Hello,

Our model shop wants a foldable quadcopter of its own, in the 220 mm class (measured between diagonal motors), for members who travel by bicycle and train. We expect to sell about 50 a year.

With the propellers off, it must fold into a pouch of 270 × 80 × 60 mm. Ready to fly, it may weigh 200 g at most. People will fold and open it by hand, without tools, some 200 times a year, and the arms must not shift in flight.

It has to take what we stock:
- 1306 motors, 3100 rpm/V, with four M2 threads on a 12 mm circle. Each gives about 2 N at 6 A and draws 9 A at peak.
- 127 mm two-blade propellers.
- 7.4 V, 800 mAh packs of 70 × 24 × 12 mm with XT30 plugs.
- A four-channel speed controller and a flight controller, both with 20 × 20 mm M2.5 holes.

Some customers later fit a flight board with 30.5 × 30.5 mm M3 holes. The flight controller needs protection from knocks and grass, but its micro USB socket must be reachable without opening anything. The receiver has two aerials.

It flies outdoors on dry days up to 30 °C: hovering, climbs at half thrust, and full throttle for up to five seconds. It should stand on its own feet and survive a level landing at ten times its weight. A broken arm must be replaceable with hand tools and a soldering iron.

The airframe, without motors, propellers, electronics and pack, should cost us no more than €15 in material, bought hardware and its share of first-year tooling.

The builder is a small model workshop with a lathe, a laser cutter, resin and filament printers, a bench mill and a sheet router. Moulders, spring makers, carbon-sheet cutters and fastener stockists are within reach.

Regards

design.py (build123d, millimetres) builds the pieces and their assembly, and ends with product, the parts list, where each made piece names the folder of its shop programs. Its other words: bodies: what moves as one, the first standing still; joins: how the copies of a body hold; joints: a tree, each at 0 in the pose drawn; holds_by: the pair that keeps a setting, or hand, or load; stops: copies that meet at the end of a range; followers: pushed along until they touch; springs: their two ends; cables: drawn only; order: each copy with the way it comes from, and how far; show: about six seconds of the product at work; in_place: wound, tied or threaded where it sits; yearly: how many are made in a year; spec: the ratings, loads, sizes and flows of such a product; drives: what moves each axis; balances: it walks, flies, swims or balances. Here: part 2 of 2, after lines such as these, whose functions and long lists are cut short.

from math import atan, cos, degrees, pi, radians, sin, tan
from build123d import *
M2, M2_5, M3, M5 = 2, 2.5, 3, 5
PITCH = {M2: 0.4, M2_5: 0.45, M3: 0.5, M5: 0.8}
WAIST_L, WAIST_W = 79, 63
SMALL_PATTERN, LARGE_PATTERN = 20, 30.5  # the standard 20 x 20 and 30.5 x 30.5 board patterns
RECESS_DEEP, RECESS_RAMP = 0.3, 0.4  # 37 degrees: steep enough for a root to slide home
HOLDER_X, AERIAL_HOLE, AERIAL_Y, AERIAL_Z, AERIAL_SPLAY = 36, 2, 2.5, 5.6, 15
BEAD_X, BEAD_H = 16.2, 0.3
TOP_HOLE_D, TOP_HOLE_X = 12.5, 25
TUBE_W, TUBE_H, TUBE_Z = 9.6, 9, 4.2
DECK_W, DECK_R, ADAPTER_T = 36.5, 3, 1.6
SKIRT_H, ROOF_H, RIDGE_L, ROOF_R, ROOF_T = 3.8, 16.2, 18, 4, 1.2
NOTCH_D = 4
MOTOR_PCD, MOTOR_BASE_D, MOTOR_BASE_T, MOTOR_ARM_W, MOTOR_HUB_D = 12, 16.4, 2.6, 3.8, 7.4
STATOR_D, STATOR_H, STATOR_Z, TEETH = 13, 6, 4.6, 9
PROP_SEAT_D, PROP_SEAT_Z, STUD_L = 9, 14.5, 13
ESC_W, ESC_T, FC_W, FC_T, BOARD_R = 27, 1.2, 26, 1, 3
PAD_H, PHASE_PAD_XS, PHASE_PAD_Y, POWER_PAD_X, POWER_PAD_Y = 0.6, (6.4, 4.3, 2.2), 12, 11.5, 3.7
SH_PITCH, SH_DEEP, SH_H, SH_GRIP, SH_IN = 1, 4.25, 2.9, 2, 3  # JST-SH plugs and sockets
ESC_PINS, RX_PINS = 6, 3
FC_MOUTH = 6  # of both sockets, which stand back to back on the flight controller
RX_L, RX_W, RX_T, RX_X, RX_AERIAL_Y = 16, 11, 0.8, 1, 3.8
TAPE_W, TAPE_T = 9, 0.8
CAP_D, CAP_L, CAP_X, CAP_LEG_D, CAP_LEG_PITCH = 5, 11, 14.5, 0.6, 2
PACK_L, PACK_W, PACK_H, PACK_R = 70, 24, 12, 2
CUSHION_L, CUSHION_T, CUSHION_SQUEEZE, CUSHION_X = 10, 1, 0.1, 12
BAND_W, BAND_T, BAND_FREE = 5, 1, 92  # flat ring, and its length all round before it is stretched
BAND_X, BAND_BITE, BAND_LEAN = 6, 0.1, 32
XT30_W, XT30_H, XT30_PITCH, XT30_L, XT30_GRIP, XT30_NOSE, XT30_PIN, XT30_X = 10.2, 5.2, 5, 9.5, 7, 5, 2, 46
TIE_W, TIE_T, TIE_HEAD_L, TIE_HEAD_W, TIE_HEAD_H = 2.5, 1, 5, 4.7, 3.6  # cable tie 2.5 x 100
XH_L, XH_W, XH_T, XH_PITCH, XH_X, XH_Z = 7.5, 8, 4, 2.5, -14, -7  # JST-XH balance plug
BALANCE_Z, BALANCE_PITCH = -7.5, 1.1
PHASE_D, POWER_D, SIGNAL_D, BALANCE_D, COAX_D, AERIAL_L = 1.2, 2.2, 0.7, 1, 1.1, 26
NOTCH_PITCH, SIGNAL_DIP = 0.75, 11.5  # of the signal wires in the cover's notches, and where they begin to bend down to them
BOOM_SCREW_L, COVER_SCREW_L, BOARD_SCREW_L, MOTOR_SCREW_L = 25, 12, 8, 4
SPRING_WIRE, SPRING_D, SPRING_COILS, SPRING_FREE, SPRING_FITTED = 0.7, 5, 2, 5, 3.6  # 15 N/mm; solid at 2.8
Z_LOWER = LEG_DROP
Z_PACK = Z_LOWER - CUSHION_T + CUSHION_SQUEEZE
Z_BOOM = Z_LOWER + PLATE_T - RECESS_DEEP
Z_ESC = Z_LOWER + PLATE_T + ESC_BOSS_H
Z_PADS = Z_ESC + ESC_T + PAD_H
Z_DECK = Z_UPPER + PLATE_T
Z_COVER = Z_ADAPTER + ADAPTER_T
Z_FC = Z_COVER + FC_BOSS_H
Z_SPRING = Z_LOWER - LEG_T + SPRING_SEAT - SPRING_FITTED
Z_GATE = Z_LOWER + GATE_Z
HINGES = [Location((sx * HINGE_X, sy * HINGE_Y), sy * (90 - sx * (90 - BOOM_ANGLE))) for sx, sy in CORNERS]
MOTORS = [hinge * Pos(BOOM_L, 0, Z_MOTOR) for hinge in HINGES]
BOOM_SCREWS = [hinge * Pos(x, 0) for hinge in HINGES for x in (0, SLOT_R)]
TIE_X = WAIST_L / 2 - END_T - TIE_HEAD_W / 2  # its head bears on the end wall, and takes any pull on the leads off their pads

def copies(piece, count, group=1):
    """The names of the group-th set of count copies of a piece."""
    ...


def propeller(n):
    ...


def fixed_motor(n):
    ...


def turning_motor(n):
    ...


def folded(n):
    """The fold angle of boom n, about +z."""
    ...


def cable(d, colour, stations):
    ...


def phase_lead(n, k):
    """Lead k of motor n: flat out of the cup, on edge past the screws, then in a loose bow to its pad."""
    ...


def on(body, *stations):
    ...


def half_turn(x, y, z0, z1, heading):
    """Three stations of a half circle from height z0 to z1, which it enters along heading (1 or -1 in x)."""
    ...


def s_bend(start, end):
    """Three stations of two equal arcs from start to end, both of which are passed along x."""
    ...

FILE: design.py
def pigtail(side, colour):
    """From the speed controller's pad past the capacitor, through the cable tie and the end wall's notch, to the free XT30 plug."""
    pad_y, pad_z, y = side * POWER_PAD_Y, Z_PADS + POWER_D / 2, side * POWER_D / 2
    return cable(POWER_D, colour, on("hull", ((POWER_PAD_X, pad_y, pad_z), (1, 0, 0)), *s_bend((CAP_X + CAP_L - 1, pad_y, pad_z), (TIE_X - TIE_W / 2, y, Z_GATE)),
                                     *s_bend((WAIST_L / 2, y, Z_GATE), (XT30_X, side * XT30_PITCH / 2, Z_GATE))))


def pack_lead(side, colour):
    """From the XT30 socket down and back to the battery's end."""
    y, pack_z = side * XT30_PITCH / 2, Z_PACK - PACK_H / 2
    return cable(POWER_D, colour, on("hull", *half_turn(XT30_X + XT30_L + XT30_GRIP, y, Z_GATE, pack_z, 1), ((PACK_L / 2, y, pack_z), (-1, 0, 0))))


def to_notch(side, y, notch_y, notch_z):
    """From a plug on the flight controller over the board's edge, and down to the cover's notch on that side of x."""
    z = Z_FC + FC_T + SH_H / 2
    return [((side * (FC_MOUTH + SH_GRIP), y, z), (side, 0, 0)), *s_bend((side * SIGNAL_DIP, y, z), (side * (DECK_W / 2 - ROOF_T), notch_y, notch_z))]


def harness_wire(k, colour):
    """From the flight controller out through the cover's notch, in two rows, and in a loose bow through the round opening to the speed controller."""
    y, plug_z, edge = (k - (ESC_PINS - 1) / 2) * SH_PITCH, Z_ESC + ESC_T + SH_H / 2, -DECK_W / 2 - SIGNAL_D
    notch_y, notch_z = (k // 2 - 1) * NOTCH_PITCH, Z_COVER + (k % 2 + 0.5) * NOTCH_PITCH
    return cable(SIGNAL_D, colour, on("deck", *to_notch(-1, y, notch_y, notch_z), *half_turn(edge, notch_y, notch_z, plug_z, -1)[:2])
                 + on("hull", ((edge, y, plug_z), (1, 0, 0)), ((-ESC_W / 2 - SH_GRIP, y, plug_z), (1, 0, 0))))


def receiver_wire(k, colour):
    """From the flight controller out through the cover's other notch, round the adapter's edge and back under it to the receiver's pads."""
    y, z, notch_z = (k - 1) * SH_PITCH, Z_DECK + TAPE_T + RX_T + SIGNAL_D / 2, Z_COVER + NOTCH_D / 4
    return cable(SIGNAL_D, colour, on("deck", *to_notch(1, y, y, notch_z), *half_turn(DECK_W / 2, y, notch_z, z, 1), ((RX_X - RX_L / 2 + 2, y, z), (-1, 0, 0))))


def aerial(side):
    """From its U.FL plug on the receiver down through the round opening and out through the holder."""
    top, low = Z_DECK + TAPE_T + RX_T + COAX_D / 2, Z_LOWER + AERIAL_Z
    out, hole = Vector(-1, 0).rotate(Axis.Z, -side * AERIAL_SPLAY), Vector(-HOLDER_X, side * AERIAL_Y, low)
    return cable(COAX_D, "grey", on("deck", ((RX_X - RX_L / 2, side * RX_AERIAL_Y, top), (-1, 0, 0)), ((-BEAD_X - 3, side * RX_AERIAL_Y, top), (-1, 0, 0)),
                                    ((-TOP_HOLE_X - 1, side * RX_AERIAL_Y, (top + low) / 2 + 0.5), (-0.6, -side * 0.1, -1)))
                 + on("hull", (hole - out * 2, out), (hole + out * AERIAL_L, out)))


def balance_wire(k, colour):
    """Round the pack's corner and along its side, where the band pinches it, then fanned out to the plug."""
    z, y, r = Z_PACK + BALANCE_Z + (k - 1) * BALANCE_PITCH, -PACK_W / 2 - BALANCE_D / 2, 3.5
    return cable(BALANCE_D, colour, on("hull", ((PACK_L / 2, y + 2 * r, z), (1, 0, 0)), ((PACK_L / 2 + r, y + r, z), (0, -1, 0)), ((PACK_L / 2, y, z), (-1, 0, 0)),
                                       *s_bend((-BAND_X - BAND_W / 2, y, z), (XH_X, -PACK_W / 2 - XH_T / 2, Z_PACK + XH_Z + (k - 1) * XH_PITCH))))


def printed(folder, material="PLA"):
    return {"folder": folder, "material": material, "finish": "#f7d42e plastic"}


def bought(name, material, finish, grams, **more):
    return {"bought": name, "material": material, "finish": finish, "grams": grams, **more}


def thread(male, d, start, end):
    return {"male": male, "d": d, "pitch": PITCH[d], "from": list(start), "to": list(end)}


def put(names, way, travel):
    return {"put": [names] if isinstance(names, str) else names, "from": list(way), "travel": travel}


ARMS = (1, 2, 3, 4)
ABOVE, BELOW = (0, 0, 1), (0, 0, -1)
MOTOR = "brushless outrunner motor 1306, 3100 KV, 7.4 V, 9 A, M5 propeller stud"
NYLON = "#f0ead8 plastic"
ESC = "four-in-one brushless speed controller, 4 x 12 A, 7.4 V, 20 x 20"
FC = "flight controller with gyroscope, accelerometer and 5 V 1.5 A regulator, 20 x 20"
PACK = "lithium polymer battery pack 2S, 7.4 V, 800 mAh, 35 C, with XT30 and balance lead"
CONTROLLER = ["Flight controller-1", "USB socket-1", "Flight controller socket-1", "Receiver socket-1"]
MOTOR_HOLES = [Vector(MOTOR_PCD / 2, 0).rotate(Axis.Z, 45 + 90 * k) for k in range(4)]
HINGE_POINTS = {n: list((HINGES[n - 1] * Pos(0, 0, Z_BOOM + TUBE_Z)).position) for n in ARMS}
SPIN = {n: 1 if n % 2 else -1 for n in ARMS}

product = {
    "name": "Foldable nano quadcopter version 2",
    "yearly": 50,
    "pieces": {
        "Lower frame": printed("lower_frame"),
        "Upper frame": printed("upper_frame"),
        "Boom": printed("boom", "ASA"),  # it bears the motor's heat, which would soften PLA and comes close to softening PETG
        "Leg": printed("leg"),
        "Adapter plate": printed("adapter_plate"),
        "Roof cover": printed("roof_cover"),
        "Boom screw": bought(f"ISO7045 M3x{BOOM_SCREW_L}", "nylon PA6", NYLON, 0.25),
        "Boom washer": bought("NYLON M3", "nylon PA6", NYLON, 0.02),
        "Boom spring": bought(f"compression spring, wire {SPRING_WIRE}, outer {SPRING_D}, free length {SPRING_FREE}, {SPRING_COILS} active coils, ends closed and ground",
                              "spring steel", "zinc steel", 0.15),
        "Boom nut": bought("ISO10511 M3", "nylon PA6", NYLON, 0.07),
        "Cover screw": bought(f"ISO7045 M3x{COVER_SCREW_L}", "nylon PA6", NYLON, 0.14),
        "Board screw": bought(f"ISO7045 M2.5x{BOARD_SCREW_L}", "nylon PA6", NYLON, 0.07),
        "Cover nut": bought("ISO4032 M3", "nylon PA6", NYLON, 0.05),
        "Floor screw": bought(f"nylon countersunk screw, cross recess, M2.5 x {BOARD_SCREW_L}", "nylon PA6", NYLON, 0.05, threads=[thread(True, M2_5, (0, 0, -1.5), (0, 0, -BOARD_SCREW_L))]),
        "Board nut": bought("ISO4032 M2.5", "nylon PA6", NYLON, 0.04),
        "Motor screw": bought(f"flanged pan head screw, cross recess, M2 x {MOTOR_SCREW_L}", "steel", "blackened steel", 0.25, threads=[thread(True, M2, (0, 0, 0), (0, 0, -MOTOR_SCREW_L))]),
        "Motor base": bought(MOTOR, "aluminium 7075", "black anodised", 1, threads=[thread(False, M2, at, at + Vector(0, 0, MOTOR_BASE_T)) for at in MOTOR_HOLES]),
        "Motor bearing": bought(MOTOR, "bearing steel", "steel", 0.2),
        "Motor stator": bought(MOTOR, "silicon steel", "steel", 2.2),
        "Motor windings": bought(MOTOR, "copper", "copper", 1.9),
        "Motor bell": bought(MOTOR, "aluminium and steel", "grey anodised", 3.6, threads=[thread(True, M5, (0, 0, PROP_SEAT_Z), (0, 0, PROP_SEAT_Z + STUD_L))]),
        "Motor magnets": bought(MOTOR, "neodymium", "nickel", 2.2),
        "Motor clip": bought(MOTOR, "spring steel", "blackened steel", 0.02),
        "Propeller CCW": bought("propeller 5 x 3, two blades, anticlockwise, bore 5", "PC", "black plastic", 2.5),
        "Propeller CW": bought("propeller 5 x 3, two blades, clockwise, bore 5", "PC", "black plastic", 2.5),
        "Propeller nut": {"bought": "ISO7040 M5", "finish": "zinc steel"},
        "Speed controller": bought(ESC, "FR4", "dark blue plastic", 3.5),
        "Speed controller socket": bought(ESC, "PA6", "white plastic", 0.1),
        "Capacitor": bought("electrolytic capacitor 150 uF 16 V, low ESR, 5 x 11", "aluminium", "black plastic", 0.5),
        "Flight controller": bought(FC, "FR4", "dark green plastic", 2.8),
        "USB socket": bought(FC, "stainless steel", "steel", 0.2),
        "Flight controller socket": bought(FC, "PA6", "white plastic", 0.1),
        "Receiver socket": bought(FC, "PA6", "white plastic", 0.06),
        "Harness plug": bought("JST-SH plug, 6 pins", "PA6", "white plastic", 0.1),
        "Receiver plug": bought("JST-SH plug, 3 pins", "PA6", "white plastic", 0.05),
        "Receiver": bought("radio receiver 2.4 GHz, 5 V, serial output, two aerials", "FR4", "dark green plastic", 1.2),
        "Receiver tape": bought(f"double-sided foam tape {RX_L} x {TAPE_W} x {TAPE_T}", "foam", "grey plastic", 0.05),
        "Battery": bought(PACK, "lithium polymer", "#30343a plastic", 46),
        "Battery pad": bought(f"self-adhesive non-slip rubber pad {PACK_W + 2} x {CUSHION_L} x {CUSHION_T}", "rubber CR", "black rubber", 0.3),
        "Balance plug": bought(PACK, "PA6", "white plastic", 0.3),  # its lead is tucked under the band
        "Battery band": bought(f"flat rubber band {BAND_W} x {BAND_T}, {BAND_FREE} all round", "rubber EPDM", "black rubber", 0.5),
        "Cable tie": bought("cable tie 2.5 x 100, nylon, 80 N", "PA66", "black plastic", 0.1, flexible=True),
        "Power plug": bought("XT30 plug, 30 A", "PA6", "#e8b820 plastic", 0.7),  # it hangs free on its leads, below the propellers
        "Power socket": bought("XT30 socket, 30 A", "PA6", "#e8b820 plastic", 0.8),  # it comes with the pack, on its leads
    },
    "bodies": {
        "deck": ["Upper frame-1", "Adapter plate-1", "Roof cover-1", *CONTROLLER],
        "hull": ["Lower frame-1", "Speed controller-1", "Speed controller socket-1", "Harness plug-1", "Capacitor-1", *copies("Floor screw", 4), *copies("Board nut", 4),
                 "Cable tie-1", "Power plug-1", "Power socket-1", "Battery-1", "Balance plug-1", "Battery band-1", *copies("Battery pad", 2)],
        **{f"boom {n}": [f"Boom-{n}", *copies("Boom screw", 2, n), *copies("Boom washer", 2, n), *copies("Boom nut", 2, n), *fixed_motor(n), *copies("Motor screw", 4, n)] for n in ARMS},
        **{f"leg {n}": [f"Leg-{n}", *copies("Boom spring", 2, n)] for n in ARMS},
        **{f"rotor {n}": [*turning_motor(n), propeller(n), f"Propeller nut-{n}"] for n in ARMS},
    },
    "joins": [
        *[[nut, "Upper frame-1", "glue"] for nut in copies("Cover nut", 4)],  # a drop, which keeps them in while the cover is off
        ["Capacitor-1", "Speed controller-1", "solder"],
        ["Receiver tape-1", "Upper frame-1", "glue"],
        ["Receiver-1", "Receiver tape-1", "glue"],
        *[[pad, "Lower frame-1", "glue"] for pad in copies("Battery pad", 2)],
        # The band is hooked on and stretched, with no knot
        ["Battery band-1", "Lower frame-1", "tie"],
        ["Battery band-1", "Battery-1", "tie"],
        # Plugs are pushed home and pulled by hand, and hold by their sprung contacts
        ["Power socket-1", "Power plug-1", "press"],
        ["Harness plug-1", "Speed controller socket-1", "press"],
        ["Harness plug-2", "Flight controller socket-1", "press"],
        ["Receiver plug-1", "Receiver socket-1", "press"],
    ],
    "joints": [
        {"name": "snap", "type": "slide", "on": "deck", "moves": "hull", "at": [0, 0, Z_BOOM], "axis": [0, 0, 1], "range": [-RECESS_DEEP, 0]},
        *[{"name": f"fold {n}", "type": "hinge", "on": "deck", "moves": f"boom {n}", "at": HINGE_POINTS[n], "axis": [0, 0, 1],
           "range": sorted([0, folded(n)]), "holds_by": [f"Boom-{n}", "Lower frame-1"]} for n in ARMS],
        *[{"name": f"spring {n}", "type": "slide", "on": f"boom {n}", "moves": f"leg {n}", "at": HINGE_POINTS[n], "axis": [0, 0, 1], "range": [-RECESS_DEEP, 0]} for n in ARMS],
        *[{"name": f"rotor {n}", "type": "hinge", "on": f"boom {n}", "moves": f"rotor {n}", "at": list((MOTORS[n - 1] * Pos(0, 0, STATOR_Z)).position), "axis": [0, 0, 1]} for n in ARMS],
    ],
    # Each spring draws washer, upper frame, root, floor and leg together: 21 N open, 25 N folded, which is 5 MPa in its nylon screw.
    # It is set by length, with the screw's tip 1 out of the nut; 0.1 of creep or swelling costs 1.5 N.
    # An open boom holds 0.75 N m in its recess, and 2.6 times its full thrust before the root lifts.
    # 16 N at the motor folds it (23 MPa at its neck; printed PETG bears 35, ASA is to be tested), 4 N swings it on, and the springs snap it home over the last 1.5 degrees.
    # As a root climbs its ramp, it parts the two frames by 0.3: floor and leg go down the screws, against the springs.
    "followers": [
        {"joint": "snap", "between": ["Lower frame-1", *copies("Boom", 4)], "toward": 1},
        *[{"joint": f"spring {n}", "between": [f"Leg-{n}", "Lower frame-1"], "toward": 1} for n in ARMS],
    ],
    "springs": [{"copy": f"Boom spring-{k + 1}", "from": [f"boom {k // 2 + 1}", list((place * Pos(0, 0, Z_SPRING)).position)],
                 "to": [f"leg {k // 2 + 1}", list((place * Pos(0, 0, Z_SPRING + SPRING_FITTED)).position)]} for k, place in enumerate(BOOM_SCREWS)],
    "stops": [
        *[{"joint": f"fold {n}", "at": 0, "between": [f"Boom-{n}", "Lower frame-1"]} for n in ARMS],
        *[{"joint": f"fold {n}", "at": folded(n), "between": [f"Boom screw-{2 * n}", "Upper frame-1"]} for n in ARMS],
    ],
    # 3100 rpm a volt is 3.1 mN m an ampere: 6 A rated, 9 A peak, 22,900 rpm unloaded at 7.4 V.
    # With its propeller a motor hovers at 7,700 rpm on 1.5 A, and gives 2 N at 16,400 rpm on 6 A.
    # The propeller's air cools it, down through the bell's slots and the windings and out by the vents in the cup's floor: 10 K/W in a hover, 6 at full speed (estimates).
    # In air of 25 C it reaches 38 C in a hover (1.3 W) and 55 C in a steady climb at half thrust (3.7 W); ASA bears 90 C.
    # Full throttle (13.5 W) takes about 40 seconds to get there, in which the craft would climb out of sight.
    # A boom rings at about 90 Hz, 5,400 rpm: that is half of the hover's thrust, and is passed before it lifts off.
    "drives": [{"joint": f"rotor {n}", "by": [f"Motor stator-{n}", f"Motor bell-{n}"], "rated": 0.018, "peak": 0.028, "speed": 137400, "brake": False} for n in ARMS],
    "balances": True,  # it flies
    # Rail 7.4 V: battery, XT30, 18 AWG pair soldered straight to the speed controller's pads, capacitor. It has no fuse, which would stop all four rotors in the air.
    # It carries 24 A at full throttle, and 28 A, which the pack gives, while all rotors speed up: the speed controller's ramp-up is set to keep each motor within 7 A.
    # The flight controller watches the pack's voltage; the pack is taken off, and charged through its balance lead.
    # Motors 1 to 4, 6 A each, sensorless, no brake: one 12 A channel each, three 26 AWG phase leads through the boom.
    # Rail 7.4 V, 0.2 A, and the four throttle signals: six-wire harness between speed controller and flight controller.
    # Rail 5 V, 1.5 A, from the flight controller's regulator: its own gyroscope and voltage sensing, and the receiver by three wires.
    # Stop: the transmitter's arming switch and the failsafe cut all four channels; pulling the XT30 isolates the battery.
    "cables": [
        *[phase_lead(n, k) for n in ARMS for k in range(3)],
        *[lead(side, colour) for lead in (pack_lead, pigtail) for side, colour in ((1, "red"), (-1, "black"))],
        *[harness_wire(k, colour) for k, colour in enumerate(("black", "red", "white", "yellow", "green", "blue"))],
        *[receiver_wire(k, colour) for k, colour in enumerate(("black", "red", "white"))],
        *[balance_wire(k, colour) for k, colour in enumerate(("black", "blue", "red"))],
        aerial(1),
        aerial(-1),
    ],
    "order": [
        put("Lower frame-1", ABOVE, 20),
        put(["Speed controller-1", "Speed controller socket-1"], ABOVE, 20),
        put(copies("Floor screw", 4), BELOW, 10),
        put(copies("Board nut", 4), ABOVE, 10),
        put("Harness plug-1", (-1, 0, 0), 5),
        put("Capacitor-1", ABOVE, 15),
        put(["Power plug-1", "Cable tie-1"], ABOVE, 15),  # both are on the leads, which are laid into the notch and soldered to their pads
        *[step for n in ARMS for step in (
            {"group": f"arm {n}", "steps": [put(f"Boom-{n}", ABOVE, 20), put(fixed_motor(n) + turning_motor(n), ABOVE, 20), put(copies("Motor screw", 4, n), BELOW, 10)]},
            put(f"@arm {n}", ABOVE, 20))],
        {"group": "lid", "steps": [put("Upper frame-1", ABOVE, 20), put(copies("Cover nut", 4), BELOW, 5)]},
        put("@lid", ABOVE, 20),  # the aerials already lie in their holder; their plugs and the harness's free plug come up through the round opening
        put(copies("Boom washer", 8), ABOVE, 10),
        put(copies("Leg", 4), BELOW, 10),
        put(copies("Boom screw", 8), ABOVE, 25),
        put(copies("Boom spring", 8), BELOW, 10),
        put(copies("Boom nut", 8), BELOW, 6),
        put("Receiver tape-1", ABOVE, 10),
        put("Receiver-1", ABOVE, 10),  # the aerials are clicked on from above, and its lead is laid out toward +x
        {"group": "controller", "steps": [
            put("Adapter plate-1", ABOVE, 10),
            put(CONTROLLER, ABOVE, 10),
            put(copies("Board screw", 4), ABOVE, 10),
            put(copies("Board nut", 4, 2), BELOW, 5)]},
        put("@controller", ABOVE, 15),
        put("Harness plug-2", (-1, 0, 0), 4),  # both leads come round the outside of the adapter, and are plugged in on top of the board
        put("Receiver plug-1", (1, 0, 0), 4),
        put("Roof cover-1", ABOVE, 20),  # its notches come down over them
        put(copies("Cover screw", 4), ABOVE, 25),
        put([propeller(n) for n in ARMS], ABOVE, 20),
        put(copies("Propeller nut", 4), ABOVE, 10),
        put(copies("Battery pad", 2), BELOW, 10),
        put(["Battery-1", "Balance plug-1"], BELOW, 25),
        {"put": ["Battery band-1"], "in_place": "tied"},  # it stays on its pegs, and the pack is pushed in under it
        put("Power socket-1", (1, 0, 0), 10),
    ],
    "show": [
        {"move": {f"fold {n}": folded(n) for n in ARMS}, "seconds": 1.5},
        {"move": {f"fold {n}": 0 for n in ARMS}, "seconds": 1.5},
        {"move": {f"rotor {n}": SPIN[n] * 2160 for n in ARMS}, "seconds": 3, "steady": True},
    ],
    "spec": {
        "grams": 180,
        "volts": 7.4,
        "mates": [["Upper frame-1", f"holes {LARGE_PATTERN}"], ["Adapter plate-1", f"holes {SMALL_PATTERN}"], ["Lower frame-1", f"holes {SMALL_PATTERN}"], ["Boom-1", f"PCD {MOTOR_PCD}"]],
        "loads": [  # estimates
            *[{"on": f"Motor base-{n}", "newtons": 2, "way": [0, 0, 1]} for n in ARMS],  # full thrust
            {"on": "Leg-1", "newtons": 5, "way": [0, 0, 1]},  # each leg's share of a landing at ten times the weight
            {"on": "Cable tie-1", "newtons": 25, "way": [1, 0, 0]},  # unplugging, if the plug isn't held
        ],
    },
}
